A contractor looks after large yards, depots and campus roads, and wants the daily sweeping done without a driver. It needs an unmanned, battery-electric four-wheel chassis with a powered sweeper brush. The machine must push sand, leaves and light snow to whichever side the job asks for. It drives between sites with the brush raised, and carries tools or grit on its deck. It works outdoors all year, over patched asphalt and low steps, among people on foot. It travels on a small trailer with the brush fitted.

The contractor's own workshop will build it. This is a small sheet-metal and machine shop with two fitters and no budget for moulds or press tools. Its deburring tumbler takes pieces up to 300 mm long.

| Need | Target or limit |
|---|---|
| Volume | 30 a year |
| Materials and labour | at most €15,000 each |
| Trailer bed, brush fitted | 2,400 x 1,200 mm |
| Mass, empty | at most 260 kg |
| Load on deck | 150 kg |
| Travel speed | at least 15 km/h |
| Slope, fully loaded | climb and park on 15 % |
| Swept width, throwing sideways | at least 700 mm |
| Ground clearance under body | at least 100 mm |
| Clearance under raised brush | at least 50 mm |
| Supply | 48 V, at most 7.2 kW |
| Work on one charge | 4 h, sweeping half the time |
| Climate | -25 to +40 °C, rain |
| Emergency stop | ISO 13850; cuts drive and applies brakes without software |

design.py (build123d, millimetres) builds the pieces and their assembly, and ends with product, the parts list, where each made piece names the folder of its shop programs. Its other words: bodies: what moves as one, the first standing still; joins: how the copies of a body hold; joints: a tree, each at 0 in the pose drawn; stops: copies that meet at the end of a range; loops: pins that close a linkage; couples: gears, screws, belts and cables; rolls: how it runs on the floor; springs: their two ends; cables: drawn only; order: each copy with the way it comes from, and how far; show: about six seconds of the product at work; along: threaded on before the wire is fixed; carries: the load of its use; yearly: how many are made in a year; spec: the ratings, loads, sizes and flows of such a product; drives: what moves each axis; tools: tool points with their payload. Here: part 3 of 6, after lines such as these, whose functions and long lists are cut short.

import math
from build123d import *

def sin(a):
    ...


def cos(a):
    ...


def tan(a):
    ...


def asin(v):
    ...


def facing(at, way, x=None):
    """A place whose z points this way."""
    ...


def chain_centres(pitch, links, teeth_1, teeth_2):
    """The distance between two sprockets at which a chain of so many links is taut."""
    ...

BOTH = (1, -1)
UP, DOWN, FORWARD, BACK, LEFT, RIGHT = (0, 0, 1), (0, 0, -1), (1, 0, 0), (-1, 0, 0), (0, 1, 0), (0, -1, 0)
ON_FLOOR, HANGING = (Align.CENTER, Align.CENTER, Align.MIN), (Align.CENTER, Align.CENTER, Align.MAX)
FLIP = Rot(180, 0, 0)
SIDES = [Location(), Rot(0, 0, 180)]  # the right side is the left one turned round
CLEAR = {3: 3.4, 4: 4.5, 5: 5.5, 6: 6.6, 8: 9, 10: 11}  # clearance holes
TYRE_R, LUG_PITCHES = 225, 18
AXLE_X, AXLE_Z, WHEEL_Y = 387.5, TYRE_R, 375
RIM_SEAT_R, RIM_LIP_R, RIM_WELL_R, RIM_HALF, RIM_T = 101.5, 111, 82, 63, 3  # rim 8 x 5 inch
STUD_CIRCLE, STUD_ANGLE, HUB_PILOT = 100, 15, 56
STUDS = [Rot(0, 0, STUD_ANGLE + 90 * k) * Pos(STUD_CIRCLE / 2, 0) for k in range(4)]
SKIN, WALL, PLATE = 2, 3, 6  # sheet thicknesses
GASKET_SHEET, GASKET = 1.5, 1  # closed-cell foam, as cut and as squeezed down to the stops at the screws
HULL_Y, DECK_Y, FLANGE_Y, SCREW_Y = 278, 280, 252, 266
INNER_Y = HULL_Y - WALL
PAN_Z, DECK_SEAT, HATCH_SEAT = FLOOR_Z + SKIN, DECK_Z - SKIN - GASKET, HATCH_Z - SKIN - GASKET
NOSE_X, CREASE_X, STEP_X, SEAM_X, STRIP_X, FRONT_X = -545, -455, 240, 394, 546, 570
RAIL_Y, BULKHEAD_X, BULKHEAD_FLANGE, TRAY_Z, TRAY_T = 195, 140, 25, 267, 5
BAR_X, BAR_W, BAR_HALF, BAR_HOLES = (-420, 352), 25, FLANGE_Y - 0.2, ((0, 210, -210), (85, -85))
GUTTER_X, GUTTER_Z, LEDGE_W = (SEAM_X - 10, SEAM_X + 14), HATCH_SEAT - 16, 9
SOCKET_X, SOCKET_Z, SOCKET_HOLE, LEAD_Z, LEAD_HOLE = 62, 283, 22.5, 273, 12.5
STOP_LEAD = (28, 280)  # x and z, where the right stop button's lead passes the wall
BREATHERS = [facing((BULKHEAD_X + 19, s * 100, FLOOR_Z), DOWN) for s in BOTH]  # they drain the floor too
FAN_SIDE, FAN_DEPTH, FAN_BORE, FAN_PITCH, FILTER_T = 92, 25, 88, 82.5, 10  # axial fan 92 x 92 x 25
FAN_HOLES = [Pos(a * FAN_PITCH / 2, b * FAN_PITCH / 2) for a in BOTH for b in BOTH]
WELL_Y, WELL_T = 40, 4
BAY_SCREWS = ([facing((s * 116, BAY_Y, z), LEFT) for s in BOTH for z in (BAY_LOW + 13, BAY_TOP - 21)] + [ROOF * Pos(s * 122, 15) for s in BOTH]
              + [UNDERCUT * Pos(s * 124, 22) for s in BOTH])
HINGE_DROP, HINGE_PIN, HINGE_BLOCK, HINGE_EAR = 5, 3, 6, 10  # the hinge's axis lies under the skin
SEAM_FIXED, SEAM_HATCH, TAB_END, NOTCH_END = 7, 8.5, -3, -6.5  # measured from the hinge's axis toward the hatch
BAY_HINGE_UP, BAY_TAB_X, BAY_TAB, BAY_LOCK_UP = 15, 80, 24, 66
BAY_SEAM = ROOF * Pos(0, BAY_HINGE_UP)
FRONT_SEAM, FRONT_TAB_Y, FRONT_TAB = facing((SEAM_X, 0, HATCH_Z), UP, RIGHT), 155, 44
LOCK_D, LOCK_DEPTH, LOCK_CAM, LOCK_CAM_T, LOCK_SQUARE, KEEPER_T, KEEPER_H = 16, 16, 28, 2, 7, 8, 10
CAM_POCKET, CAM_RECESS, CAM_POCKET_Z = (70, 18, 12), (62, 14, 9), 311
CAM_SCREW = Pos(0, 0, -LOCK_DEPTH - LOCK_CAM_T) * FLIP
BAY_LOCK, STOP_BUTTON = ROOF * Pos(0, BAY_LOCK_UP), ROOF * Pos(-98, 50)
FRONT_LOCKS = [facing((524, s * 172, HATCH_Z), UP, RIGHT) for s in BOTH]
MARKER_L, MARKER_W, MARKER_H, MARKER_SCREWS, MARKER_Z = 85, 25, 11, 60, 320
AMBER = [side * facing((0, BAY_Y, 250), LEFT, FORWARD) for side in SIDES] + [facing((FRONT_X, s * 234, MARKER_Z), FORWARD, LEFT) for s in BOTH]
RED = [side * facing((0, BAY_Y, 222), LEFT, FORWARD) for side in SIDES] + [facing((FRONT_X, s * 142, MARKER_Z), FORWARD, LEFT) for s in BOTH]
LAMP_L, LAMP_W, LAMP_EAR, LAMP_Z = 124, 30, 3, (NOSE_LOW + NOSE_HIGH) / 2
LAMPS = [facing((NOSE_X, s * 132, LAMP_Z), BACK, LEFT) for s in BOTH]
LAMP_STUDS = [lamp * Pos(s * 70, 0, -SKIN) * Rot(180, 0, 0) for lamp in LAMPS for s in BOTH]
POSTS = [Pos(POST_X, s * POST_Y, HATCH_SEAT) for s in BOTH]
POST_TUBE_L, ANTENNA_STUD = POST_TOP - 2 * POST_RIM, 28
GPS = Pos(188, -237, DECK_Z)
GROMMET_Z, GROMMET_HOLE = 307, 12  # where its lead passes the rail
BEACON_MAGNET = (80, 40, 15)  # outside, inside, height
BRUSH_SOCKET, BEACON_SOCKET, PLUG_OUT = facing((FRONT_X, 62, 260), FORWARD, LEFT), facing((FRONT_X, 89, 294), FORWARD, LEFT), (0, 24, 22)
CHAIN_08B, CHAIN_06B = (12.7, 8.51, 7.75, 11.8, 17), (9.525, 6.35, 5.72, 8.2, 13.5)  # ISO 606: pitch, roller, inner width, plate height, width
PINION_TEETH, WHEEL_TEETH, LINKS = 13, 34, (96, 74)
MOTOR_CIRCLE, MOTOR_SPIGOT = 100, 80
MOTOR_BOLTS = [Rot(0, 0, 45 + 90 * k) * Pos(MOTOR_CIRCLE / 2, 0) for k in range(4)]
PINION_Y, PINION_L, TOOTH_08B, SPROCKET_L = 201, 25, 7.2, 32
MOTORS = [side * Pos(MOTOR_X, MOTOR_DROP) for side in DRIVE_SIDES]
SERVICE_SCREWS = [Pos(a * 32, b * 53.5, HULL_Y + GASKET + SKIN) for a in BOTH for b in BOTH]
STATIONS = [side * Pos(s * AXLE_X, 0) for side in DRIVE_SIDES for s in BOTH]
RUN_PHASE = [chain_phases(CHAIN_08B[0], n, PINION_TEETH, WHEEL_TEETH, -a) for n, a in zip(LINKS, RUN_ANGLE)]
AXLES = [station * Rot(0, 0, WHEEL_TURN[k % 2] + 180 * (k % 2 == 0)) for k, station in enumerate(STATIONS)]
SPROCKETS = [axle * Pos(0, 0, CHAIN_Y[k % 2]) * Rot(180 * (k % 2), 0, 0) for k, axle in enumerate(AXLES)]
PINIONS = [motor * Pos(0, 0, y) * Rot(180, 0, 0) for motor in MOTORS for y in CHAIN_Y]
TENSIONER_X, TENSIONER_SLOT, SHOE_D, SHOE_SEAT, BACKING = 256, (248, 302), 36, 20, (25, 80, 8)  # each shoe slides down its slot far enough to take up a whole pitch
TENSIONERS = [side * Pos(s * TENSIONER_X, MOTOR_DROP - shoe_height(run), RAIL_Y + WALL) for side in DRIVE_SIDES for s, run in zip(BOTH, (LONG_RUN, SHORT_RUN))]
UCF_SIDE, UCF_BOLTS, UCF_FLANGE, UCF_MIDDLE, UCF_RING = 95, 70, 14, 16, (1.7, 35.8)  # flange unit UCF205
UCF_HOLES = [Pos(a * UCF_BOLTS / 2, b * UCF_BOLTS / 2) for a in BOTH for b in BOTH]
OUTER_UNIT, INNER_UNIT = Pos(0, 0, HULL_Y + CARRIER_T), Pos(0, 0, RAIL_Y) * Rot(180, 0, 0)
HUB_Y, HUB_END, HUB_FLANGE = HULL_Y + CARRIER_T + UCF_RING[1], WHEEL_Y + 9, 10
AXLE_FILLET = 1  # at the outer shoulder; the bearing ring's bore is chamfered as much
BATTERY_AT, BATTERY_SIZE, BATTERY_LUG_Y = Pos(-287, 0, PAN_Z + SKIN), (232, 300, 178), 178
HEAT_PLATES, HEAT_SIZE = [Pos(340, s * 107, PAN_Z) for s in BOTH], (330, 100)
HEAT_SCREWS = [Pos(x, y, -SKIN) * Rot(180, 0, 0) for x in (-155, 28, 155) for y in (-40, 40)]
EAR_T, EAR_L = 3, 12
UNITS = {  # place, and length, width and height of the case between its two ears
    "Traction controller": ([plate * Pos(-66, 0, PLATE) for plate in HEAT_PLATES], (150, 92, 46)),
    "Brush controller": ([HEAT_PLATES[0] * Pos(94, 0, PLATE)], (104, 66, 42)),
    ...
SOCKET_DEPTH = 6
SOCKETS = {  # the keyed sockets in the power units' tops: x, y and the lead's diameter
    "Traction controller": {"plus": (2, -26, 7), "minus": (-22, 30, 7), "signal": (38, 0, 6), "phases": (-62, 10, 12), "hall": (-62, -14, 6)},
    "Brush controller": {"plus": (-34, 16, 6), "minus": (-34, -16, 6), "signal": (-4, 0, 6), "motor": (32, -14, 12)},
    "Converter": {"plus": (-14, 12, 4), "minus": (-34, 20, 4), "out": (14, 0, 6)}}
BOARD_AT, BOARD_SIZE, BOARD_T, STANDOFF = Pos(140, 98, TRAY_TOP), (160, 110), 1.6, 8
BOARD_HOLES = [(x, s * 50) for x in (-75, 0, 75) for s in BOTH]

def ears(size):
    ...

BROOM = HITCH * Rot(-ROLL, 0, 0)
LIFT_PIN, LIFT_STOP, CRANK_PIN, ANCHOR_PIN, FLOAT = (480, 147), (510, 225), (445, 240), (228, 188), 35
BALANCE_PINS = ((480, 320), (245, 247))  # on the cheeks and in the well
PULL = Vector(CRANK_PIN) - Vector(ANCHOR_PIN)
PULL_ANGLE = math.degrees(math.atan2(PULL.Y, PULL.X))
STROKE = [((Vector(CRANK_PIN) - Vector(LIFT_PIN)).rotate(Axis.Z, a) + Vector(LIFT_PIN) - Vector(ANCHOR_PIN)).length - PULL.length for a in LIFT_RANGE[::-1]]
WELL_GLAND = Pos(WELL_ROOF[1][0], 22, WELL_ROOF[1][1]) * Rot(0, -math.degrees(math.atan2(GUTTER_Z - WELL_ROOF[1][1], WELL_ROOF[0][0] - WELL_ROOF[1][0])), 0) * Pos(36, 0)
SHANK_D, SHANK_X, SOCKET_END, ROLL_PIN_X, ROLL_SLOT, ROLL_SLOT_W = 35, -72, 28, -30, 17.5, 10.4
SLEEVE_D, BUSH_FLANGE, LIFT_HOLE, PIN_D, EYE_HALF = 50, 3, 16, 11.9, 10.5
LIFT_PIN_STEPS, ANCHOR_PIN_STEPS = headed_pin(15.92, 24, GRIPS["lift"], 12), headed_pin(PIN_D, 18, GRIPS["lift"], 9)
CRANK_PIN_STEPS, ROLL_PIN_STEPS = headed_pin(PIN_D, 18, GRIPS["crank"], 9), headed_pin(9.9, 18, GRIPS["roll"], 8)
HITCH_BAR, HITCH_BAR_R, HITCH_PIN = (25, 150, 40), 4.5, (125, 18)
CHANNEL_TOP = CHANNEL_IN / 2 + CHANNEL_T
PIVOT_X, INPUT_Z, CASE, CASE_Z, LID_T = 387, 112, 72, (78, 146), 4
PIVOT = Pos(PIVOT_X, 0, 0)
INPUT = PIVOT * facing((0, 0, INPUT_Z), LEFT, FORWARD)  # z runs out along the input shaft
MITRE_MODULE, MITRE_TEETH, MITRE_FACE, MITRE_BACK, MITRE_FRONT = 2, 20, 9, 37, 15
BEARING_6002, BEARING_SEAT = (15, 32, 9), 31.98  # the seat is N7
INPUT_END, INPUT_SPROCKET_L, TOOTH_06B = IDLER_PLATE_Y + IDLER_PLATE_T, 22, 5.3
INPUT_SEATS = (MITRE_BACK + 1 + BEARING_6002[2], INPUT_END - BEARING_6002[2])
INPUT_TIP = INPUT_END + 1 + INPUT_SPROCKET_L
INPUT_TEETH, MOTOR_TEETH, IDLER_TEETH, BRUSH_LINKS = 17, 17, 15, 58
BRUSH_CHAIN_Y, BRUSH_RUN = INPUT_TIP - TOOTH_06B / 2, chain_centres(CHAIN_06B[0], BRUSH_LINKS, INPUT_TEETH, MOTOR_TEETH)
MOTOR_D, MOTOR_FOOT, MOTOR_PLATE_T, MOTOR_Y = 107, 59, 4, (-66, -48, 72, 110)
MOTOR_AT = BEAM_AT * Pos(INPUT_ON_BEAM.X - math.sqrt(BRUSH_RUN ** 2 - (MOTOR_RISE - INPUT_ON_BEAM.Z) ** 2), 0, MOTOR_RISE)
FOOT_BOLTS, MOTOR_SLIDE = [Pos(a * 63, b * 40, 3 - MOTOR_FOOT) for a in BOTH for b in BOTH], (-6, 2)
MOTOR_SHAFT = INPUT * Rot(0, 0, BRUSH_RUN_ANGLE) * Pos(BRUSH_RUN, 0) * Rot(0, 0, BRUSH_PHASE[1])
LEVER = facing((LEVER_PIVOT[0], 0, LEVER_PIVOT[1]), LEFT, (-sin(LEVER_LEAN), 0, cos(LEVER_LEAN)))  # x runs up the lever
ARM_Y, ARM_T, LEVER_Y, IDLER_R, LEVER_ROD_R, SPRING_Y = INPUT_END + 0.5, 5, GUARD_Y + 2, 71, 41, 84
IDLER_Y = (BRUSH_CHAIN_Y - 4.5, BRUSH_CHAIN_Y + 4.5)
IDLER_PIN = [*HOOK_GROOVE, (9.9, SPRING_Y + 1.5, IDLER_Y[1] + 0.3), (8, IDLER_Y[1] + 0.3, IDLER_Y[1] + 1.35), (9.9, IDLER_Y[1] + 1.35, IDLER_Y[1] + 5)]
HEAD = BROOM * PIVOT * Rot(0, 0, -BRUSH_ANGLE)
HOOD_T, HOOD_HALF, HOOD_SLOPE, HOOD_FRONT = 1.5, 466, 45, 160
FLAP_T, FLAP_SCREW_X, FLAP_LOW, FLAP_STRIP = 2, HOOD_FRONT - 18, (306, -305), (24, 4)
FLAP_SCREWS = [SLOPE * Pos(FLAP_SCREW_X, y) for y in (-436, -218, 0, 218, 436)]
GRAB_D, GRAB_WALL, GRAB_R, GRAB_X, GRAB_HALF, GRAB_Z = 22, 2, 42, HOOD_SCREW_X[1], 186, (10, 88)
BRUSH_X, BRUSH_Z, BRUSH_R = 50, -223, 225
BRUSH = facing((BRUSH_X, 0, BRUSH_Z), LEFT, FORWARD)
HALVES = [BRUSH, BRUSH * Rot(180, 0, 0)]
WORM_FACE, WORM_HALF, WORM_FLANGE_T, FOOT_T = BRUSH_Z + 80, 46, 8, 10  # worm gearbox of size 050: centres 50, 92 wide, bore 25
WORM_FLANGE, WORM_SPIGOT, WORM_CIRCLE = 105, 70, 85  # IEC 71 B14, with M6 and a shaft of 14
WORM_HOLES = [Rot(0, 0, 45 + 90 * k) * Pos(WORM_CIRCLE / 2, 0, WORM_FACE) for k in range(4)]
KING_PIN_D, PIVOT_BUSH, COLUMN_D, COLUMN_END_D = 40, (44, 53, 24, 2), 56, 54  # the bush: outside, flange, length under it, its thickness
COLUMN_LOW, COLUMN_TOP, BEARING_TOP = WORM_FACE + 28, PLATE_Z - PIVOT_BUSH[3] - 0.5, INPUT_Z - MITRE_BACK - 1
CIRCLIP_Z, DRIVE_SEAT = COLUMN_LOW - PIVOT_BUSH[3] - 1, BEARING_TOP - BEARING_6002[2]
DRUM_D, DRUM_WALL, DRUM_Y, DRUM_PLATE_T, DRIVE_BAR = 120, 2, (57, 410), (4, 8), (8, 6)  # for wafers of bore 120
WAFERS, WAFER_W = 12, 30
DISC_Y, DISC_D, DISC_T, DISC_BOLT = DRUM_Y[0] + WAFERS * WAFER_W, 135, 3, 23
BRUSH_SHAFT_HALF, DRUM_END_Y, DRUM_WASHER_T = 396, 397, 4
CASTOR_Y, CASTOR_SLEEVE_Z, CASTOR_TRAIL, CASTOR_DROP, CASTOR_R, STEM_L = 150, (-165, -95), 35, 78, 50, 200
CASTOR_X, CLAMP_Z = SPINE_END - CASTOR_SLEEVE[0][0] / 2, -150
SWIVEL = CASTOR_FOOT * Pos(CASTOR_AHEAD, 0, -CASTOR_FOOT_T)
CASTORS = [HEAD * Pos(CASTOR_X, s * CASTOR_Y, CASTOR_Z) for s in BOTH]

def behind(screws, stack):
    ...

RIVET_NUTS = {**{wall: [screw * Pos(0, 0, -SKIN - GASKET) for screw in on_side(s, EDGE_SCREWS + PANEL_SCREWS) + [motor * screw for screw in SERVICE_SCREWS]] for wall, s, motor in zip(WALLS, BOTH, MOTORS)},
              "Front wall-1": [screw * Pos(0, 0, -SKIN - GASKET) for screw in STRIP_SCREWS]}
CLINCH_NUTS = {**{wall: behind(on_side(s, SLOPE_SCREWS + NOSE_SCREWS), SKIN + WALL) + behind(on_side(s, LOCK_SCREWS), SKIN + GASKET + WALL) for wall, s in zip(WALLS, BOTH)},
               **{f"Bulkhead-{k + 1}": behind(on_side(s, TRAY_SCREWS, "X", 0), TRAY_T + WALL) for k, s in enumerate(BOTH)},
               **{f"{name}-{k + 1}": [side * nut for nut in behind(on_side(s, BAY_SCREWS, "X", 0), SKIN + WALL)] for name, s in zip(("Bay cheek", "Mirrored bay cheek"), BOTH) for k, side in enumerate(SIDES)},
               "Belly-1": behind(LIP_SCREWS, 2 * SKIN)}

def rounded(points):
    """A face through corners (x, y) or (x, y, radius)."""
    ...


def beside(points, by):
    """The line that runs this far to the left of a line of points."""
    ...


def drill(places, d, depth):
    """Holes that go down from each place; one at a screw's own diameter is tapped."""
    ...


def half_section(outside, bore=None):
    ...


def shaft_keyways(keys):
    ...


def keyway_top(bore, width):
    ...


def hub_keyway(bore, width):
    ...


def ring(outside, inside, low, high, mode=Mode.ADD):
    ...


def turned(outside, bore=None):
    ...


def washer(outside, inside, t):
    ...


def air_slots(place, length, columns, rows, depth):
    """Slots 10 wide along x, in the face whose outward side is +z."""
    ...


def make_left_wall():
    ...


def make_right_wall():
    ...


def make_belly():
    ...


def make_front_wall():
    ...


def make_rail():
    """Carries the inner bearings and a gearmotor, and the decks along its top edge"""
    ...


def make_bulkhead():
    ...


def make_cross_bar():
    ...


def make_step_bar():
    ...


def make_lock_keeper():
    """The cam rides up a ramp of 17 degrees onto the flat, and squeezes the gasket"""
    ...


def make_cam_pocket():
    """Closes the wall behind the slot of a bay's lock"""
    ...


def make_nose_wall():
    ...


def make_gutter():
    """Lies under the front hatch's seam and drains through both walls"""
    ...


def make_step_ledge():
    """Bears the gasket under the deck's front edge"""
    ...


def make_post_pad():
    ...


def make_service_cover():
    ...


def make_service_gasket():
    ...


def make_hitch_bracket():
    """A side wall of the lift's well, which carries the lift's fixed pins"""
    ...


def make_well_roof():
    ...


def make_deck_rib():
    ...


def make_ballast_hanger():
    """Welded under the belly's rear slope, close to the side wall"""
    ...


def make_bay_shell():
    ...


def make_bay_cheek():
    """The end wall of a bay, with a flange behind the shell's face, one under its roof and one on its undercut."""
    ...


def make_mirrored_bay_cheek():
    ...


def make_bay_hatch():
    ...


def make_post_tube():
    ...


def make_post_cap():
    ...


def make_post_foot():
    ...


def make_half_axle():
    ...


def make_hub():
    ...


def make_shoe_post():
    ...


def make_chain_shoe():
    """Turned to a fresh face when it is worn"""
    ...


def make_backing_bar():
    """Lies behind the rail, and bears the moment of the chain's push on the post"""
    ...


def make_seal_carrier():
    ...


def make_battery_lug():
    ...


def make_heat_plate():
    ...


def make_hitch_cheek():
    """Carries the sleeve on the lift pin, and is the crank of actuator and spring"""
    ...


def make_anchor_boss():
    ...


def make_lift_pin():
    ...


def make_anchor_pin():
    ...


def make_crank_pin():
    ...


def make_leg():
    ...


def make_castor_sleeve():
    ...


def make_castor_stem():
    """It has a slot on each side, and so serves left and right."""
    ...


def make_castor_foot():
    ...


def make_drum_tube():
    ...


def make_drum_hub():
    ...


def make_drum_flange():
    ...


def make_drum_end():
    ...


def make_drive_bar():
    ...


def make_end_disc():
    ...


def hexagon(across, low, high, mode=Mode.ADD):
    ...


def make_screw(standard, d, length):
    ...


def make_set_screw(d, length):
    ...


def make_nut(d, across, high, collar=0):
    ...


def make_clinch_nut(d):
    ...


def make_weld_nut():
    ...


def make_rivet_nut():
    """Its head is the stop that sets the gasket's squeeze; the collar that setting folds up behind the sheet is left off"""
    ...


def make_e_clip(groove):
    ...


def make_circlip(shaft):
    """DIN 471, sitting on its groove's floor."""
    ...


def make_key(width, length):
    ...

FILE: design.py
def make_flanged_bush():
    return turned([(22, -16, 0), (28, 0, BUSH_FLANGE)], [(16, -16, BUSH_FLANGE)])


def make_pivot_bush():
    outside, flange_d, length, t = PIVOT_BUSH
    return turned([(outside, -length, 0), (flange_d, 0, t)], [(KING_PIN_D, -length, t)])


def make_clevis_pin():
    with BuildPart() as pin:  # ISO 2341 B 10 x 55
        revolve(half_section([(18, -4, 0), (10, 0, 55)]), Axis.Z)
        drill([facing((6, 0, 50.5), FORWARD)], 3.2, 12)
    return pin.part


def make_r_clip():
    """DIN 11024, 2.5 wire, on a pin of 10: the straight leg lies in the pin's hole, and the waved one grips its outside."""
    d, grip, loop, turn, y = 2.5, 6.3, 6, 5, 8
    x = math.sqrt((grip + turn) ** 2 - y ** 2)
    back = -x - math.sqrt((turn + loop) ** 2 - (y - loop) ** 2)
    f, g = loop / (loop + turn), grip / (grip + turn)
    with BuildPart() as clip:
        with BuildLine() as wire:
            leg = Line((18, 0), (back, 0))
            for end in ((back + f * (-x - back), loop + f * (y - loop)), (-g * x, g * y), (g * x, g * y), (x + 0.8 * turn, y - 0.6 * turn)):
                leg = TangentArc(leg @ 1, end, tangent=leg % 1)
        with BuildSketch(Plane((18, 0, 0), z_dir=BACK)):
            Circle(d / 2)
        sweep(path=wire.line)
    return clip.part


def make_extension_spring(size, ends, eye, pin):
    """As stretched between two pins of that diameter, along z; eye is the radius of its eyes."""
    outside, wire, _ = size
    length, centre = (ends[1] - ends[0]).length, eye - (wire + pin) / 2
    with BuildPart() as spring:
        ring(outside, outside - 2 * wire, centre + eye + wire / 2, length - centre - eye - wire / 2)
        for z, way in ((centre, 1), (length - centre, -1)):
            with Locations(facing((0, 0, z), LEFT)):
                Torus(eye, wire / 2)
            with Locations((0, 0, z + way * (eye + 0.6 * wire))):
                Box(wire, outside - wire, 1.2 * wire)
    return spring.part

def make_tyre():
    """ATV tyre 18 x 7 - 8: two staggered rows of swept lugs, and a row of grooved ones on each shoulder."""
    crown, shoulder, flank, rib = TYRE_R - 14, (TYRE_R - 30, 52), (TYRE_R - 47, 70), (160, 80)
    with BuildSketch(Plane.XZ) as carcass:
        with BuildLine():
            ThreePointArc((shoulder[0], -shoulder[1]), (crown, 0), shoulder)
            for s in BOTH:
                ThreePointArc((shoulder[0], s * shoulder[1]), (flank[0], s * flank[1]), (rib[0], s * rib[1]))
                Polyline((rib[0], s * rib[1]), (rib[0] - 1, s * (rib[1] + 2)), (rib[0] - 4, s * (rib[1] + 2)), (rib[0] - 5, s * rib[1]))  # the kerbing rib
                ThreePointArc((rib[0] - 5, s * rib[1]), (132, s * 77), (RIM_LIP_R + 1, s * RIM_HALF))
                Line((RIM_LIP_R + 1, s * RIM_HALF), (RIM_SEAT_R, s * RIM_HALF))
            Line((RIM_SEAT_R, RIM_HALF), (RIM_SEAT_R, -RIM_HALF))
        make_face()
        air = [(90, 52), (112, 52, 10), (140, 72, 30), (177, 62, 40), (200, 24, 60)]
        add(rounded(air + [(p[0], -p[1], *p[2:]) for p in air[::-1]]), mode=Mode.SUBTRACT)
    tops = [(TYRE_R + 2, 4), (TYRE_R - 6, 32), (TYRE_R - 21, 59), (TYRE_R - 42, 77), (150, 86)]
    sides = Solid.extrude(Plane.XZ.offset(60) * rounded(tops + [(r, -z) for r, z in tops[::-1]]), (0, 120, 0))
    tread = sides.rotate(Axis.Z, 3) & Solid.make_cylinder(TYRE_R, 200, Plane((0, 0, -100), BACK, UP))
    swept = [(-34, 1), (-14, -4), (2, 3), (16, 17), (31, 41), (22, 48), (5, 44), (-3, 29), (-14, 15)]
    grooved = [(-14, -19), (-2, -19), (-2, 7), (2, 7), (2, -19), (14, -19), (17, 10), (5, 21), (-17, 16)]
    lugs = []
    for s in BOTH:
        on_crown = Plane((TYRE_R - 34, 0, 0), LEFT, FORWARD) * rounded([(x, s * y) for x, y in swept])
        on_shoulder = Plane((TYRE_R - 49, 0, s * 64), LEFT, (cos(55), 0, s * sin(55))) * rounded([(x, s * y) for x, y in grooved])
        for face, top, turn in ((on_crown, tread, 0), (on_shoulder, sides, 13)):
            lug = (Solid.extrude(face, face.normal_at() * 45) & top).solids()[0]
            lugs += [lug.rotate(Axis.Z, turn + (k + s / 4) * 360 / LUG_PITCHES) for k in range(LUG_PITCHES)]
    with BuildPart() as tyre:
        revolve(carcass.sketch, Axis.Z)
        add(lugs, clean=False)
    return tyre.part


def make_rim():
    half = [(RIM_LIP_R, RIM_HALF + 6), (RIM_LIP_R, RIM_HALF), (RIM_SEAT_R, RIM_HALF), (RIM_SEAT_R, 26), (RIM_WELL_R + RIM_T, 16)]
    outer = half + [(r, -z) for r, z in half[::-1]]
    with BuildPart() as rim:
        revolve(Plane.XZ * rounded(outer + beside(outer, -RIM_T)[::-1]), Axis.Z)
        ring(2 * RIM_WELL_R + 2, HUB_PILOT, 0, RIM_T)
        drill([Pos(0, 0, RIM_T) * stud for stud in STUDS], CLEAR[10], RIM_T)
        with Locations(Rot(0, 0, 60) * facing((RIM_WELL_R + 7, 0, 21), (-0.5, 0, 0.85))):
            Cylinder(4, 28, align=ON_FLOOR)  # the valve
    return rim.part


def make_flange_unit_housing():
    with BuildPart() as housing:
        with BuildSketch():
            RectangleRounded(UCF_SIDE, UCF_SIDE, (UCF_SIDE - UCF_BOLTS) / 2)
        extrude(amount=UCF_FLANGE)
        with Locations((0, 0, UCF_FLANGE)):
            Cone(33.5, 31, 13, align=ON_FLOOR)
        with Locations(facing((0, -30, 21), RIGHT)):
            Cylinder(3, 11, align=ON_FLOOR)  # grease nipple
        drill([Pos(0, 0, 30)], 34, 30)
        ring(48, 30, UCF_MIDDLE + 8, 30, Mode.SUBTRACT)
        ring(48, 30, 0, UCF_MIDDLE - 8, Mode.SUBTRACT)
        drill([Pos(0, 0, UCF_FLANGE) * hole for hole in UCF_HOLES], 12, UCF_FLANGE)
    return housing.part


GRUB_AT = facing((0, 17.49, UCF_RING[1] - 5), LEFT)


def make_flange_unit_ring():
    with BuildPart() as inner:
        ring(33.9, 25, *UCF_RING)
        chamfer(inner.edges().filter_by(GeomType.CIRCLE).group_by(SortBy.RADIUS)[0], AXLE_FILLET)
        drill([GRUB_AT], 6, 10)
    return inner.part


def make_bearing_ring(inner):
    bore, outside, width = BEARING_6002
    return washer(20.4, bore, width) if inner else washer(outside, 20.5, width)


def make_shaft_seal():
    with BuildPart() as seal:
        revolve(Plane.XZ * rounded([(15, 2), (15, 3), (17, 7), (23.5, 7), (23.5, 0), (21.5, 0), (21.5, 5), (18, 5), (17, 1)]), Axis.Z)
    return seal.part


def set_screw_place(bore, t, length, screw):
    return facing((0, bore / 2 + screw, (t / 2 + length - t / 2) / 2), LEFT)


def sprocket_teeth(chain, teeth, t):
    pitch, roller = chain[:2]
    r, seat = pitch / 2 / sin(180 / teeth), roller / 2 + 0.15
    with BuildSketch(Plane.XY.offset(-t / 2)) as plate:
        Circle(r + 0.3 * roller)
        with PolarLocations(r, teeth):
            add(rounded([(-seat / sin(25), 0, seat), (roller, (roller + seat / sin(25)) * tan(25)), (roller, -(roller + seat / sin(25)) * tan(25))]), mode=Mode.SUBTRACT)
    extrude(plate.sketch, amount=t)


def make_sprocket(chain, teeth, t, bore, key, hub, length, set_screw=0):
    """Teeth centred on z = 0, the hub along +z, a gap and the keyway along +x."""
    with BuildPart() as sprocket:
        sprocket_teeth(chain, teeth, t)
        ring(hub, bore, t / 2, length - t / 2)
        Cylinder(bore / 2, 3 * length, mode=Mode.SUBTRACT)
        hub_keyway(bore, key)
        if set_screw:
            drill([set_screw_place(bore, t, length, hub / 2)], set_screw, hub / 2 + bore / 2)
    return sprocket.part


def make_idler():
    """A plate sprocket on a sealed ball bearing, which isn't drawn apart"""
    with BuildPart() as idler:
        sprocket_teeth(CHAIN_06B, IDLER_TEETH, TOOTH_06B)
        Cylinder(15, IDLER_Y[1] - IDLER_Y[0])
        Cylinder(5, 20, mode=Mode.SUBTRACT)
    return idler.part


def make_chain(chain, links, teeth_1, teeth_2, first):
    """A closed roller chain round a sprocket at the origin and one along +x."""
    pitch, roller, inner, high, wide = chain
    centres = chain_centres(pitch, links, teeth_1, teeth_2)
    r1, r2 = (pitch / 2 / sin(180 / n) for n in (teeth_1, teeth_2))
    lean = asin((r1 - r2) / centres)
    run, wrap = centres * cos(lean) / pitch, teeth_2 * (0.5 - lean / 180)
    pins = []
    for s in (first + k for k in range(links)):
        if s < run:
            pins.append(Vector(r1 * sin(lean), r1 * cos(lean)) + Vector(cos(lean), -sin(lean)) * s * pitch)
        elif s < run + wrap:
            pins.append(Vector(centres, 0) + Vector(0, r2).rotate(Axis.Z, -lean - (s - run) * 360 / teeth_2))
        elif s < 2 * run + wrap:
            pins.append(Vector(centres + r2 * sin(lean), -r2 * cos(lean)) - Vector(cos(lean), sin(lean)) * (s - run - wrap) * pitch)
        else:
            pins.append(Vector(0, -r1).rotate(Axis.Z, lean - (s - 2 * run - wrap) * 360 / teeth_1))
    plate, kinds = (wide - inner) / 6, []
    for outer in (0, 1):
        with BuildPart() as link:
            with BuildSketch(Plane.XY.offset(inner / 2 + outer * (plate + 0.1)), Plane.XY.offset(-inner / 2 - plate - outer * (plate + 0.1))):
                SlotCenterToCenter(pitch, high)
            extrude(amount=plate)
            with Locations((pitch / 2, 0), (-pitch / 2, 0)):
                Cylinder(roller / 4 if outer else roller / 2, wide if outer else inner)
                if not outer:
                    Cylinder(roller / 4 + 0.06, wide, mode=Mode.SUBTRACT)
        kinds.append(link.part.solid())
    places = [Location((p + q) / 2, (0, 0, math.degrees(math.atan2(q.Y - p.Y, q.X - p.X)))) for p, q in zip(pins, pins[1:] + pins[:1])]
    return Part(Compound([kinds[k % 2].moved(place) for k, place in enumerate(places)]).wrapped)


def make_mitre_gear(turn):
    """The cone's apex is at the origin, the back toward -z, the keyway along +x."""
    r = MITRE_MODULE * MITRE_TEETH / 2
    toe, root = 1 - MITRE_FACE / (r / sin(45)), 1.2 * MITRE_MODULE * sin(45)
    flank = [(-2.7, 1.75), (-1.2, 1.72), (0, 1.48), (1, 1.12), (2, 0.62)]  # height over the pitch cone, half thickness
    heel = [Vector(r + h * sin(45), s * w, -r + h * cos(45)) for s in BOTH for h, w in flank[::s]]
    tooth = Solid.make_loft([Wire.make_polygon([p * f for p in heel]) for f in (1, toe)], True)
    with BuildPart() as gear:
        revolve(Plane.XZ * rounded([(7.5, -MITRE_BACK), (17, -MITRE_BACK), (17, -r - 2 * root), (r - root, -r - root), ((r - root) * MITRE_FRONT / (r + root), -MITRE_FRONT), (7.5, -MITRE_FRONT)]), Axis.Z)
        add([tooth.rotate(Axis.Z, turn + k * 360 / MITRE_TEETH) for k in range(MITRE_TEETH)])
        hub_keyway(15, 5)
    return gear.part


def make_gearmotor():
    """Planetary gearhead, brushless motor and spring-applied brake, behind the flange at z = 0."""
    with BuildPart() as motor:
        with BuildSketch():
            RectangleRounded(100, 100, 12)
        extrude(amount=-22)
        revolve(Plane.XZ * rounded([(0, 3), (MOTOR_SPIGOT / 2, 3), (MOTOR_SPIGOT / 2, -22), (45, -22), (45, -75), (60, -75, 3), (60, -225, 6), (52.5, -225), (52.5, -265, 4), (0, -265)]), Axis.Z)
        with Locations(*(Pos(0, 0, z) for z in range(-205, -90, 16))):
            ring(130, 112, 0, 6, Mode.SUBTRACT)  # cooling grooves
        drill([Pos(0, 0, 3)], 20.1, 50)
        drill(MOTOR_BOLTS, 8, 18)
    return motor.part


def make_motor_shaft(d, low, high, key):
    with BuildPart() as shaft:
        revolve(half_section([(d, low, high)]), Axis.Z)
        shaft_keyways([key])
    return shaft.part


def make_brush_motor():
    back, cover, front, _ = MOTOR_Y
    with BuildPart() as motor:
        with BuildSketch(Plane.XZ.offset(-cover)):
            Circle(MOTOR_D / 2)
        extrude(amount=cover - front)
        extrude(Plane.XZ * rounded([(-46, 3 - MOTOR_FOOT), (46, 3 - MOTOR_FOOT), (38, -34), (-38, -34)]), amount=46, both=True)
        with Locations((0, 0, -MOTOR_FOOT)):
            Box(146, 104, 3, align=ON_FLOOR)
        drill(FOOT_BOLTS, CLEAR[6], 3)
    return motor.part


def make_motor_cover():
    with BuildPart() as cover:
        revolve(Plane.XZ * rounded([(0, 0), (MOTOR_D / 2, 0), (MOTOR_D / 2, MOTOR_Y[1] - MOTOR_Y[0], 3), (0, MOTOR_Y[1] - MOTOR_Y[0])]), Axis.Z)
        drill([Rot(0, 0, 20 + 45 * k) * Pos(37, 0, 20) for k in range(8)], 13, 20)
        with Locations((0, 0, MOTOR_Y[1] - MOTOR_Y[0])):
            Cone(14, 12, 1.5, align=ON_FLOOR)  # the bearing's boss
            with PolarLocations(45.5, 2, 42.5):
                Cylinder(3.5, 2.5, align=ON_FLOOR)  # heads of the tie screws
    return cover.part


def make_motor_head():
    length = MOTOR_Y[3] - MOTOR_Y[2]
    with BuildPart() as head:
        with BuildSketch(Plane.XY, Plane.XY.offset(length - 8)):
            with BuildLine():
                for k in range(4):
                    ThreePointArc(*((r * cos(90 * k + a), r * sin(90 * k + a)) for r, a in ((72, -45), (59, 0), (72, 45))))
            make_face()
        extrude(amount=8)
        Cylinder(MOTOR_D / 2, length, align=ON_FLOOR)
        with PolarLocations(60, 4, 45):
            Box(20, 6, length, align=ON_FLOOR)
        drill([Pos(0, 0, length)], 12.1, 30)
    return head.part


def make_worm_case():
    with BuildPart() as case:
        with BuildSketch(Plane(BRUSH)):
            RectangleRounded(120, 120, 28)
        extrude(amount=23, both=True)
        with Locations(BRUSH):
            Cylinder(45, 2 * WORM_HALF - 4)
        with Locations((0, 0, WORM_FACE)):
            Cylinder(28, 142, align=HANGING)
            Cylinder(WORM_FLANGE / 2, WORM_FLANGE_T, align=HANGING)
        with Locations(BRUSH):
            Cylinder(20.05, 120, mode=Mode.SUBTRACT)
            Cylinder(35, 21, mode=Mode.SUBTRACT)
        drill([Pos(0, 0, WORM_FACE - 12)], 30.1, 118.1)
        drill([Pos(0, 0, WORM_FACE)], 22.1, 12)
        drill([Pos(0, 0, WORM_FACE)], WORM_SPIGOT, 4)
        drill(WORM_HOLES, CLEAR[6], WORM_FLANGE_T)
    return case.part


def make_worm():
    with BuildPart() as worm:
        with Locations((0, 0, WORM_FACE - 4)):
            Cylinder(11, 9, align=HANGING)
            with Locations((0, 0, -8.05)):
                Cylinder(15, 118, align=HANGING)
            Cylinder(7, 33, align=HANGING, mode=Mode.SUBTRACT)
            Box(keyway_top(14, 5), 5, 33, align=(Align.MIN, Align.CENTER, Align.MAX), mode=Mode.SUBTRACT)
    return worm.part


def make_worm_wheel():
    with BuildPart() as wheel:
        ring(40, 25, -WORM_HALF, WORM_HALF)
        ring(68, 25, -10, 10)
        hub_keyway(25, 8)
    return wheel.part


def make_wafer(rows, count, thick):
    """A plastic ring with rows of bristle tufts; each row is (where it is rooted, where its tips lie) along the axis."""
    with BuildPart() as wafer:
        ring(144, DRUM_D + 0.6, -WAFER_W / 2, WAFER_W / 2)
        ring(186, 140, -10, 10)
        r, w = DRUM_D / 2, DRIVE_BAR[0] / 2 + 0.3
        notch = [(r - 5, w + 4), (r + 2, w + 4), (r + 4, w), (r + DRIVE_BAR[1] + 0.5, w)]  # takes the drive bar and its welds
        extrude(rounded(notch + [(x, -y) for x, y in notch[::-1]]), amount=WAFER_W, both=True, mode=Mode.SUBTRACT)
        tufts = []
        for n, (root, tip) in enumerate(rows):
            tuft = Solid.extrude(Plane((90, 0, root), LEFT, FORWARD) * rounded([(-thick / 2, -thick / 3), (thick / 2, -thick / 3), (0, thick * 2 / 3)]), (BRUSH_R - 90, 0, tip - root))
            tufts += [tuft.rotate(Axis.Z, (k + (n + 0.25) / len(rows)) * 360 / count) for k in range(count)]
        add(tufts)
    return wafer.part


def make_castor_plate():
    with BuildPart() as plate:
        Cylinder(26, 7, align=HANGING)
        Cylinder(6, 25, align=ON_FLOOR)
        Cylinder(9, 15, align=HANGING)
        ring(32, 0.001, -18, -15)
    return plate.part


def make_castor_fork():
    with BuildPart() as fork:
        ring(56, 18.2, -14.9, -7.1)
        with BuildSketch(Plane.XZ.offset(18), Plane.XZ.offset(-20.5)):
            add(rounded([(18, -12), (-18, -12), (-CASTOR_TRAIL - 12, -CASTOR_DROP + 10, 20), (-CASTOR_TRAIL - 12, -CASTOR_DROP - 12, 10), (-CASTOR_TRAIL + 10, -CASTOR_DROP - 12, 10), (18, -30, 20)]))
        extrude(amount=2.5)
        with Locations(facing((-CASTOR_TRAIL, 0, -CASTOR_DROP), LEFT)):
            Cylinder(6, 50)
    return fork.part


def make_castor_wheel():
    with BuildPart() as wheel:
        half = [(6.05, 17.8), (12, 17.8), (14, 6), (30, 6), (32, 15), (CASTOR_R, 15, 8)]
        revolve(Plane.XZ * rounded(half + [(p[0], -p[1], *p[2:]) for p in half[::-1]]), Axis.Z)
    return wheel.part


def make_actuator():
    """The rear eye is at the origin, the rod runs along +x, and the motor hangs under it."""
    with BuildPart() as actuator:
        with Locations((3, 0, 0)):
            Box(30, 20, 24)
        with BuildSketch(Plane.YZ.offset(18)):
            with Locations((0, -23)):
                RectangleRounded(52, 90, 16)
        extrude(amount=38)
        with BuildSketch(Plane.YZ.offset(56)):
            RectangleRounded(40, 40, 8)
        extrude(amount=114)
        with Locations(facing((56, 0, -44), FORWARD)):
            Cylinder(23, 94, align=ON_FLOOR)
        drill([facing((170, 0, 0), FORWARD)], 20.1, 60)
        drill([facing((130 + STROKE[1], 0, 0), FORWARD)], 28.1, 10 + STROKE[1] - STROKE[0])
        drill([facing((0, 10, 0), LEFT)], 12.1, 20)
    return actuator.part


def make_actuator_rod():
    with BuildPart() as rod:
        with Locations(facing((120, 0, 0), FORWARD)):
            Cylinder(14, 10, align=ON_FLOOR)
            Cylinder(10, PULL.length + 14 - 120, align=ON_FLOOR)
        drill([facing((PULL.length, 10, 0), LEFT)], 12.1, 20)
    return rod.part


def make_hinge_pin(tab):
    """The fixed half of a weld-on pin hinge: two blocks and the pin between them."""
    with BuildPart() as half:
        with Locations(*((s * (tab / 2 + 1 + HINGE_EAR / 2), 0, -HINGE_DROP) for s in BOTH)):
            Box(HINGE_EAR, HINGE_BLOCK, HINGE_BLOCK)
        with Locations(facing((0, 0, -HINGE_DROP), FORWARD)):
            Cylinder(HINGE_PIN / 2, tab + 4)
    return half.part


def make_hinge_knuckle(tab):
    with BuildPart() as half:
        with Locations((0, 0, -HINGE_DROP)):
            Box(tab + 1.6, HINGE_BLOCK, HINGE_BLOCK)
        with Locations((0, 0, -SKIN)):
            Box(tab, SEAM_HATCH + 1.5, SKIN, align=(Align.CENTER, Align.MIN, Align.MAX))  # its leaf backs the hatch's tab
        drill([facing((tab, 0, -HINGE_DROP), FORWARD)], HINGE_PIN + 0.1, 2 * tab)
    return half.part


def make_lock_body():
    return turned([(LOCK_D, 0.5 - LOCK_DEPTH, 0), (27, 0, 3)], [(11.1, 0.5 - LOCK_DEPTH, 3)])


def make_lock_plug():
    with BuildPart() as plug:
        with Locations((0, 0, 3.1)):
            Cylinder(5.5, LOCK_DEPTH + 3.1, align=HANGING)
            Cylinder(7.5, 1, align=ON_FLOOR)
            Box(1.5, 8, 6, mode=Mode.SUBTRACT)
        with Locations((0, 0, -LOCK_DEPTH)):
            Box(LOCK_SQUARE - 0.1, LOCK_SQUARE - 0.1, LOCK_CAM_T - 0.2, align=HANGING)
        drill([CAM_SCREW], 5, 10)
    return plug.part


def make_lock_cam():
    with BuildPart() as cam:
        with BuildSketch(Plane.XY.offset(-LOCK_DEPTH)):
            add(rounded([(-7, -7, 6), (7, -7, 6), (6, LOCK_CAM, 4), (-6, LOCK_CAM, 4)]))
            Rectangle(LOCK_SQUARE, LOCK_SQUARE, mode=Mode.SUBTRACT)
        extrude(amount=-LOCK_CAM_T)
    return cam.part


def make_panel_unit(steps):
    """A round unit that sits in a panel's hole, the panel's face at z = 0."""
    return turned(steps)


def make_gland(d, across, bore, holes):
    with BuildPart() as gland:
        hexagon(across, 0, 0.3 * d)
        revolve(Plane.XZ * rounded([(0, -10), (d / 2, -10), (d / 2, 0.3 * d), (across / 2 - 0.5, 0.3 * d), (across / 2 - 0.5, d, d / 4), (0, d)]), Axis.Z)
        drill([hole * Pos(0, 0, d) for hole in holes], bore, 3 * d)
    return gland.part


def make_socket(d):
    """A round socket in the front wall, with a thread for its nut behind and one for the plug's ring in front."""
    return turned([(d, -12, 0), (d + 7, 0, 3), (d, 3, 13)])


def make_plug(d):
    """The angled plug for that socket; its lead leaves upward."""
    with BuildPart() as plug:
        revolve(Plane.XZ * rounded([(d / 2, 4), (d / 2 + 4, 4), (d / 2 + 4, 15), (d / 2 + 2, 15), (d / 2 + 2, PLUG_OUT[2] + d / 2 + 2, 4), (0, PLUG_OUT[2] + d / 2 + 2), (0, 13), (d / 2, 13)]), Axis.Z)
        with Locations(facing(PLUG_OUT, LEFT)):
            Cylinder(8.5, PLUG_OUT[1], align=HANGING)
    return plug.part


def make_charge_socket():
    """Angled: its mouth faces up, under the hatch's opening."""
    with BuildPart() as socket:
        revolve(half_section([(22, -34, 0), (30, 0, 4), (24, 4, 17)]), Axis.Z)
        with Locations(facing((0, 17, 18), LEFT)):
            Cylinder(12.5, 30, align=HANGING)
            with Locations((-5, 0), (5, 0)):
                Cylinder(3.5, 12, align=HANGING, mode=Mode.SUBTRACT)
    return socket.part


def make_fan():
    """Air flows along +z; its rotor isn't drawn apart"""
    with BuildPart() as fan:
        with BuildSketch():
            RectangleRounded(FAN_SIDE, FAN_SIDE, 5)
            Circle(FAN_BORE / 2, mode=Mode.SUBTRACT)
        extrude(amount=FAN_DEPTH)
        with Locations((0, 0, FAN_DEPTH)):
            Cylinder(18.5, FAN_DEPTH - 2, align=HANGING)
            with PolarLocations(0, 2, 0, 180):
                Box(FAN_BORE + 2, 4, 3, align=HANGING)
        with Locations(*(Rot(0, 0, 360 * k / 7) * Pos(29, 0, 12) * Rot(40, 0, 0) for k in range(7))):
            Box(26, 22, 1.5)
        drill([hole * Pos(0, 0, FAN_DEPTH) for hole in FAN_HOLES], CLEAR[4], FAN_DEPTH)
    return fan.part


def make_air_filter():
    """A louvred frame; its mat isn't drawn"""
    with BuildPart() as frame:
        with BuildSketch():
            RectangleRounded(FAN_SIDE + 4, FAN_SIDE + 4, 5)
        extrude(amount=FILTER_T)
        air_slots(Pos(0, 0, FILTER_T), 74, 1, 5, FILTER_T)
        drill([hole * Pos(0, 0, FILTER_T) for hole in FAN_HOLES], CLEAR[4], FILTER_T)
    return frame.part


def make_cable_clip():
    """Its pad sticks to the face at z = 0, and the lead runs along x."""
    with BuildPart() as clip:
        Box(16, 12, 1.5, align=ON_FLOOR)
        Box(8, 7, 7, align=ON_FLOOR)
        drill([facing((4, 0, 3.5), FORWARD)], 3.2, 8)
    return clip.part


def make_grommet():
    """Its groove holds a wall that lies below z = 0"""
    with BuildPart() as grommet:
        with Locations((0, 0, -WALL / 2)):
            Cylinder(GROMMET_HOLE / 2 + 1.5, WALL + 4)
            Cylinder(GROMMET_HOLE / 2 + 1.5, WALL, mode=Mode.SUBTRACT)
            Cylinder(GROMMET_HOLE / 2, WALL)
            Cylinder(2, WALL + 4, mode=Mode.SUBTRACT)
    return grommet.part


def make_isolator():
    with BuildPart() as switch:
        revolve(half_section([(40, -40, -WALL), (22, -WALL, 12)]), Axis.Z)
        with Locations((0, 0, 12)):
            Box(20, 7, 14, align=ON_FLOOR)
        with Locations((11, 0, -40), (-11, 0, -40)):
            Cylinder(4, 12, align=HANGING)
    return switch.part


def make_marker():
    with BuildPart() as lamp:
        with BuildSketch():
            SlotOverall(MARKER_L, MARKER_W)
        extrude(amount=MARKER_H)
        fillet(lamp.edges().group_by(Axis.Z)[-1], 5)
        screws = [Pos(s * MARKER_SCREWS / 2, 0, MARKER_H) for s in BOTH]
        drill(screws, 9, MARKER_H - 7)
        drill(screws, CLEAR[4], MARKER_H)
    return lamp.part


def make_lamp_bar():
    with BuildPart() as lamp:
        with BuildSketch(Plane.XY.offset(2)):
            RectangleRounded(LAMP_L, LAMP_W, 6)
        extrude(amount=-26)
        with BuildSketch(Plane.XY.offset(-SKIN)):
            RectangleRounded(LAMP_L + 28, LAMP_W + 4, 6)
        extrude(amount=-LAMP_EAR)
        with Locations((0, 0, 2)):
            with GridLocations(12.5, 13, 9, 2):
                Cone(2, 5.5, 2.5, align=HANGING, mode=Mode.SUBTRACT)
        drill([(LAMPS[0].inverse() * stud) * Rot(180, 0, 0) for stud in LAMP_STUDS[:2]], 6, LAMP_EAR)
    return lamp.part


def make_weld_stud():
    with BuildPart() as stud:
        Cylinder(2, 10, align=ON_FLOOR)
        Cylinder(2.75, 0.8, align=ON_FLOOR)
    return stud.part


def make_gps_antenna():
    with BuildPart() as antenna:
        with BuildSketch():
            RectangleRounded(38, 46, 6)
        extrude(amount=15)
        fillet(antenna.edges().group_by(Axis.Z)[-1], 3)
        Cylinder(6, 10, align=HANGING)  # its hollow stud
    return antenna.part


def make_beacon_base():
    with BuildPart() as base:
        revolve(Plane.XZ * rounded([(0, 0), (64, 0), (64, 14, 6), (57, 20), (0, 20)]), Axis.Z)
        ring(*BEACON_MAGNET[:2], 0, BEACON_MAGNET[2], Mode.SUBTRACT)
    return base.part


def make_beacon_lens():
    with BuildPart() as lens:
        revolve(Plane.XZ * rounded([(50, 20), (55, 20), (55.5, 29, 12), (53.5, 34, 8), (55, 39, 12), (54, 48), (50, 48)]), Axis.Z)
    return lens.part


def make_beacon_cap():
    with BuildPart() as cap:
        revolve(Plane.XZ * rounded([(0, 48), (56, 48), (56, 54, 3), (0, 56)]), Axis.Z)
    return cap.part


def make_battery():
    length, width, height = BATTERY_SIZE
    with BuildPart() as pack:
        Box(length, width, height, align=ON_FLOOR)
        fillet(pack.edges(), 4)
        with Locations((length / 2 - 56, -120, height)):
            Box(48, 37, 16, align=ON_FLOOR)  # its keyed two-pole plug
        with Locations(*((x, 0, height) for x in (-70, 60))):
            Box(14, 110, 16, align=ON_FLOOR)  # carrying handles
        with Locations(*((x, 0, height) for x in (-70, 60))):
            Box(14, 90, 10, align=ON_FLOOR, mode=Mode.SUBTRACT)
    return pack.part


def make_unit(name, fins=0, studs=0):
    """A cased unit with two mounting ears, and on top its cooling fins, sockets or terminal studs."""
    length, width, height = size = UNITS[name][1]
    with BuildPart() as unit:
        with BuildSketch():
            RectangleRounded(length, width, 4)
        extrude(amount=height)
        Box(length + 2 * EAR_L, min(width - 8, 30), EAR_T, align=ON_FLOOR)
        drill(ears(size), CLEAR[4], EAR_T)
        if fins:
            with Locations((0, 0, height)):
                with GridLocations(0, (width - 12) / fins, 1, fins):
                    Box(length, 5, 6, align=HANGING, mode=Mode.SUBTRACT)
        for x, y, d in SOCKETS.get(name, {}).values():
            with Locations((x, y, height - SOCKET_DEPTH)):
                Cylinder(d / 2 + 4.5, SOCKET_DEPTH + 2, align=ON_FLOOR)
                Cylinder(d / 2 + 2, SOCKET_DEPTH + 2, align=ON_FLOOR, mode=Mode.SUBTRACT)
                Box(d / 2 + 3.2, 2, SOCKET_DEPTH + 2, align=(Align.MIN, Align.CENTER, Align.MIN), mode=Mode.SUBTRACT)  # its keyway
        if studs:
            with Locations((0, 0, height)):
                with GridLocations(length / studs, 0, studs, 1):
                    Cylinder(4, 8, align=ON_FLOOR)
    return unit.part


def make_standoff():
    with BuildPart() as standoff:
        hexagon(5.5, 0, STANDOFF)
        Cylinder(1.5, 5, align=HANGING)
        drill([Pos(0, 0, STANDOFF)], 3, 6)
    return standoff.part


# ================================================================ where the copies stand
def lifted(places, z):
    return [place * Pos(0, 0, z) for place in places]


def pin_place(at, y):
    return facing((at[0], y, at[1]), LEFT, UP)


def spring_place(ends):
    return facing(ends[0], ends[1] - ends[0], (ends[1] - ends[0]).cross(Vector(LEFT)))


UNIT_PLACES = [station * unit for station in STATIONS for unit in (OUTER_UNIT, INNER_UNIT)]
RING_PLACES = [station * unit for station in STATIONS for unit in (OUTER_UNIT * Rot(0, 0, 180), INNER_UNIT)]
OUTER_BOLTS, INNER_BOLTS = ([station * unit * hole * Pos(0, 0, UCF_FLANGE) for station in STATIONS for hole in UCF_HOLES] for unit in (OUTER_UNIT, INNER_UNIT))
SHOE_BOLTS = [place * Pos(0, 0, -WALL - BACKING[2]) * FLIP for place in TENSIONERS]
SPROCKET_SCREWS = [place * set_screw_place(29.98, TOOTH_08B, SPROCKET_L, 12) for place in SPROCKETS]
PINION_SCREWS = [place * set_screw_place(20, TOOTH_08B, PINION_L, 8) for place in PINIONS]
PINION_KEY, MOTOR_KEY = (20, PINION_Y + PINION_L, 6, 45), (12, INPUT_TIP - 9, 4, 14)
MOTOR_SCREWS = [motor * bolt * Pos(0, 0, RAIL_Y + WALL) for motor in MOTORS for bolt in MOTOR_BOLTS]
WHEELS = lifted(AXLES, WHEEL_Y)
WHEEL_STUDS = [wheel * stud * Pos(0, 0, -HUB_FLANGE) * FLIP for wheel in WHEELS for stud in STUDS]
WHEEL_NUTS = [wheel * stud * Pos(0, 0, RIM_T) for wheel in WHEELS for stud in STUDS]
BAY_HINGES = [side * BAY_SEAM * Pos(s * BAY_TAB_X, 0) for side in SIDES for s in BOTH]
FRONT_HINGES = [FRONT_SEAM * Pos(s * FRONT_TAB_Y, 0) for s in BOTH]
LOCKS = [side * BAY_LOCK for side in SIDES] + FRONT_LOCKS
SHELL_SCREWS = [side * screw for side in SIDES for screw in BAY_SCREWS]
MARKER_SCREW_PLACES = [marker * Pos(s * MARKER_SCREWS / 2, 0, 7) for marker in AMBER + RED for s in BOTH]
ISOLATOR, CHARGE_SOCKET = (facing((s * SOCKET_X, -HULL_Y, SOCKET_Z), RIGHT, FORWARD) for s in (-1, 1))
LEAD_GLANDS = [facing((0, s * HULL_Y, LEAD_Z), (0, s, 0)) for s in BOTH] + [facing((SOCKET_X, HULL_Y, SOCKET_Z), LEFT), WELL_GLAND, facing((STOP_LEAD[0], -HULL_Y, STOP_LEAD[1]), RIGHT)]
RESET_BUTTON = facing((-SOCKET_X, HULL_Y, SOCKET_Z), LEFT)
LEAD_NUTS = lifted([*LEAD_GLANDS[:3], RESET_BUTTON, BEACON_SOCKET], -WALL - 5) + lifted([WELL_GLAND, *BREATHERS, GPS], -SKIN - 5) + lifted(LEAD_GLANDS[4:], -WALL - 5)
CLIP_Z = DECK_SEAT - 7
CABLE_CLIPS = [facing((x, s * RAIL_Y, CLIP_Z), (0, -s, 0), FORWARD) for s in BOTH for x in (130, 220, 310, 440)]
COVER_SCREWS = [motor * screw for motor in MOTORS for screw in SERVICE_SCREWS]
FLAP_NUTS = behind(FLAP_SCREWS, HOOD_T + FLAP_T + FLAP_STRIP[1])
STANDOFFS = [BOARD_AT * Pos(*hole) for hole in BOARD_HOLES]
PLATE_SCREWS = [plate * screw for plate in HEAT_PLATES for screw in HEAT_SCREWS]
ACTUATOR = Pos(ANCHOR_PIN[0], 0, ANCHOR_PIN[1]) * Rot(0, -PULL_ANGLE, 0)
ANCHORS, CRANKS = (ANCHOR_PIN, BALANCE_PINS[1]), (CRANK_PIN, BALANCE_PINS[0])
LIFT_PINS, ANCHOR_PINS = ([pin_place(at, WELL_Y + WELL_T) for at in pair] for pair in ((LIFT_PIN, LIFT_STOP), ANCHORS))
CRANK_PINS, ROLL_PIN_AT = [pin_place(at, SLEEVE_D / 2 + PLATE) for at in CRANKS], BROOM * Pos(ROLL_PIN_X, 0, SLEEVE_D / 2 + 0.1)
LIFT_CLIPS, ANCHOR_CLIPS, CRANK_CLIPS = ([pin * Pos(0, 0, steps[1][1]) * Rot(0, 0, 180) for pin in pins]
                                         for pins, steps in ((LIFT_PINS, LIFT_PIN_STEPS), (ANCHOR_PINS, ANCHOR_PIN_STEPS), (CRANK_PINS, CRANK_PIN_STEPS)))
BALANCE_ENDS = [Vector(x, 0, z) for x, z in BALANCE_PINS]
ALONG_SHANK = facing((0, 0, 0), FORWARD, UP)
MOTOR_ON, INPUT_ON, LEVER_ON, PIVOT_ON = (BROOM * place for place in (MOTOR_AT, INPUT, LEVER, PIVOT))
MOTOR_SPROCKET = BROOM * MOTOR_SHAFT * Pos(0, 0, BRUSH_CHAIN_Y) * FLIP
SMALL_CLIPS = [ROLL_PIN_AT * Pos(0, 0, ROLL_PIN_STEPS[1][1]), LEVER_ON * Pos(IDLER_R, 0, IDLER_PIN[3][1])]
BEARINGS = [PIVOT_ON * Pos(0, 0, DRIVE_SEAT), INPUT_ON * Pos(0, 0, MITRE_BACK + 1), INPUT_ON * Pos(0, 0, INPUT_SEATS[1])]
SHIMS = [PIVOT_ON * Pos(0, 0, BEARING_TOP), INPUT_ON * Pos(0, 0, MITRE_BACK), INPUT_ON * Pos(0, 0, INPUT_END)]

SHAFT_ENDS = [PIVOT_ON * Pos(0, 0, INPUT_Z - MITRE_FRONT), INPUT_ON * Pos(0, 0, MITRE_FRONT) * FLIP, INPUT_ON * Pos(0, 0, INPUT_TIP)]
SWIVELS = [place * SWIVEL for place in CASTORS]
WORM_BOLTS = [HEAD * hole * Pos(0, 0, -WORM_FLANGE_T) * FLIP for hole in WORM_HOLES]
DRUMS = [HEAD * half for half in HALVES]
WAFER_PLACES = [[drum * Pos(0, 0, DRUM_Y[0] + (k + 0.5) * WAFER_W) * Rot(180 * (k % 2 == 0), 0, 0) for k in range(WAFERS)] for drum in DRUMS]
CLAMPS = [HEAD * facing((CASTOR_X, s * CASTOR_Y, CLAMP_Z), (0, s, 0)) for s in BOTH]
HITCH_PIN_AT = BROOM * Pos(*HITCH_PIN, -CHANNEL_TOP) * Rot(0, 0, -20)

if __name__ == "__main__":
    rail, bulkhead, cross_bar, keeper, bracket, rib = make_rail(), make_bulkhead(), make_cross_bar(), make_lock_keeper(), make_hitch_bracket(), make_deck_rib()
    cheek, mirrored_cheek, shell, lug, heat_plate = make_bay_cheek(), make_mirrored_bay_cheek(), make_bay_shell(), make_battery_lug(), make_heat_plate()
    post_tube, post_cap, post_foot, antenna = make_post_tube(), make_post_cap(), make_post_foot(), make_panel_unit([(8, -ANTENNA_STUD, 0), (14, 0, 30), (10, 30, 185)])
    axle, hub, seal_carrier, seal, tyre, rim = make_half_axle(), make_hub(), make_seal_carrier(), make_shaft_seal(), make_tyre(), make_rim()
    housing, inner_ring, gearmotor, output = make_flange_unit_housing(), make_flange_unit_ring(), make_gearmotor(), make_motor_shaft(20, RAIL_Y - 47, PINION_Y + 2 * PINION_L + 2, PINION_KEY)
    sprocket, pinion = make_sprocket(CHAIN_08B, WHEEL_TEETH, TOOTH_08B, 30, 8, 56, SPROCKET_L, 8), make_sprocket(CHAIN_08B, PINION_TEETH, TOOTH_08B, 20, 6, 37, PINION_L, 6)
    long_chain, short_chain = (make_chain(CHAIN_08B, n, PINION_TEETH, WHEEL_TEETH, phase[0]) for n, phase in zip(LINKS, RUN_PHASE))
    bay_pin, bay_knuckle, front_pin, front_knuckle = make_hinge_pin(BAY_TAB), make_hinge_knuckle(BAY_TAB), make_hinge_pin(FRONT_TAB), make_hinge_knuckle(FRONT_TAB)
    lock_body, lock_plug, lock_cam, lock_nut, marker, lamp_bar, stud = make_lock_body(), make_lock_plug(), make_lock_cam(), make_nut(LOCK_D, 19, 3), make_marker(), make_lamp_bar(), make_weld_stud()
    sensor, sensor_nut, gland_nut = make_panel_unit([(18, -24, 0), (25, 0, 4)]), make_nut(18, 24, 4), make_nut(20, 24, 5)
    panel_nut, lead_gland, lead_nut, standoff = make_nut(22, 27, 4), make_gland(12, 16, 5.6, [Pos()]), make_nut(12, 17, 5), make_standoff()
    controller, hitch_cheek, bush = make_unit("Traction controller", fins=8), make_hitch_cheek(), make_flanged_bush()
    spacer, boss, weld_nut, cam_pocket, post_pad = washer(18, 12.3, SLEEVE_D / 2 - EYE_HALF), make_anchor_boss(), make_weld_nut(), make_cam_pocket(), make_post_pad()
    lift_pin, anchor_pin, crank_pin, lift_clip, pivot_bush = make_lift_pin(), make_anchor_pin(), make_crank_pin(), make_e_clip(12), make_pivot_bush()
    shoe_post, shoe, shoe_clip, backing_bar, air_filter, cable_clip = make_shoe_post(), make_chain_shoe(), make_circlip(SHOE_SEAT), make_backing_bar(), make_air_filter(), make_cable_clip()
    breather, castor_foot, nut_12, jam_nut = make_panel_unit([(12, -10, 0), (17, 0, 7)]), make_castor_foot(), make_nut(12, 18, 10.8, 3.6), make_nut(8, 13, 4)
    service_cover, service_gasket, rivet_nut, clinch_5, clinch_4, stop_washer = make_service_cover(), make_service_gasket(), make_rivet_nut(), make_clinch_nut(5), make_clinch_nut(4), washer(10, 5.3, GASKET)
    bearing_in, bearing_out, shim, end_washer = make_bearing_ring(True), make_bearing_ring(False), washer(21, 15.1, 1), washer(18, 6.4, 1.6)
    leg, sleeve, stem, castor_plate, castor_fork, castor_wheel = make_leg(), make_castor_sleeve(), make_castor_stem(), make_castor_plate(), make_castor_fork(), make_castor_wheel()
    drum_tube, drum_hub, drum_flange, drum_end, drive_bar, disc = make_drum_tube(), make_drum_hub(), make_drum_flange(), make_drum_end(), make_drive_bar(), make_end_disc()
    wafer, inner_wafer, end_wafer = make_wafer([(-6, -11), (0, 0), (6, 11)], 36, 6), make_wafer([(-6, -10), (0, 12), (5, 30)], 36, 6), make_wafer([(-6, -11), (0, -2), (6, 7)], 76, 3.4)
    key_28, key_45, key_32, key_16, pinion_key = make_key(8, 28), make_key(8, 45), make_key(8, 32), make_key(5, 16), make_key(6, 45)
    nut_10, nut_8, nut_6, nut_4 = make_nut(10, 16, 8.4, 3), make_nut(8, 13, 6.8, 2.4), make_nut(6, 10, 5.2, 1.8), make_nut(4, 7, 3.2, 1.8)
    disc_spacer, tube_plug = washer(14, 8.4, DISC_Y - DRUM_END_Y), turned([(GRAB_D, -3, 0), (GRAB_D - 2 * GRAB_WALL + 0.04, 0, 11)])
    axle_washer, drum_washer, small_clip, lever_clip = washer(42, 10.5, 3), washer(28, 10.5, DRUM_WASHER_T), make_e_clip(8), make_e_clip(9)
    cap_3x6, cap_4x8, cap_4x40, cap_5x10, cap_5x16, cap_6x10, cap_6x80, cap_8x20 = (
        make_screw("ISO4762", *size) for size in ((3, 6), (4, 8), (4, 40), (5, 10), (5, 16), (6, 10), (6, 80), (8, 20)))
    button_4x12, button_4x16, button_5x8, button_5x20, button_6x12, button_8x10, button_8x12, button_8x20, button_8x35 = (
        make_screw("ISO7380", *size) for size in ((4, 12), (4, 16), (5, 8), (5, 20), (6, 12), (8, 10), (8, 12), (8, 20), (8, 35)))
    hex_6x10, hex_6x12, hex_6x16, hex_8x20, hex_10x25, hex_10x30, hex_10x40 = (make_screw("ISO4017", *size) for size in ((6, 10), (6, 12), (6, 16), (8, 20), (10, 25), (10, 30), (10, 40)))
    set_6x5, set_6x8, set_8x12 = make_set_screw(6, 5), make_set_screw(6, 8), make_set_screw(8, 12)
    bay_hatch, stop_button = make_bay_hatch(), make_panel_unit([(22, -34, 0), (28, 0, 5), (22, 5, 22), (36, 22, 32)])
    hanger, hex_10x80 = make_ballast_hanger(), make_screw("ISO4017", 10, 80)
    assembly = Compound(children=[
        Location() * make_belly(),  # Belly-1
        Location() * make_left_wall(),  # Left wall-1
        Location() * make_right_wall(),  # Right wall-1
        Location() * make_front_wall(),  # Front wall-1
        *[Pos(0, y, 0) * rail for y in (RAIL_Y, -RAIL_Y - WALL)],  # Rail
        *[side * bulkhead for side in SIDES],  # Bulkhead
        *[Pos(x, 0, z) * cross_bar for x, z in zip(BAR_X, (DECK_SEAT, HATCH_SEAT))],  # Cross bar
        Location() * make_step_bar(),  # Step bar-1
        *[Pos(STRIP_X + 1, lock.position.Y, HATCH_SEAT - WALL) * keeper for lock in FRONT_LOCKS],  # Lock keeper
        *[Pos(0, y, 0) * bracket for y in (0, -2 * WELL_Y - WELL_T)],  # Hitch bracket
        Location() * make_well_roof(),  # Well roof-1
        *[pin_place(at, 0) * Rot(90 - 90 * s, 0, 0) * boss for at in ANCHORS for s in BOTH],  # Anchor boss
        Location() * make_nose_wall(),  # Nose wall-1
        Location() * make_gutter(),  # Gutter-1
        Pos(STEP_X + SKIN - LEDGE_W / 2, 0, DECK_SEAT) * make_step_ledge(),  # Step ledge-1
        *[side * facing((0, INNER_Y, CAM_POCKET_Z), LEFT, FORWARD) * cam_pocket for side in SIDES],  # Cam pocket
        *[post * flip * post_pad for post, flip in zip(POSTS, (Location(), Pos(0, 0, -PLATE) * FLIP))],  # Post pad
        *[place * rivet_nut for places in RIVET_NUTS.values() for place in places],  # Rivet nut
        *[place * clinch_5 for places in CLINCH_NUTS.values() for place in places],  # Clinch nut
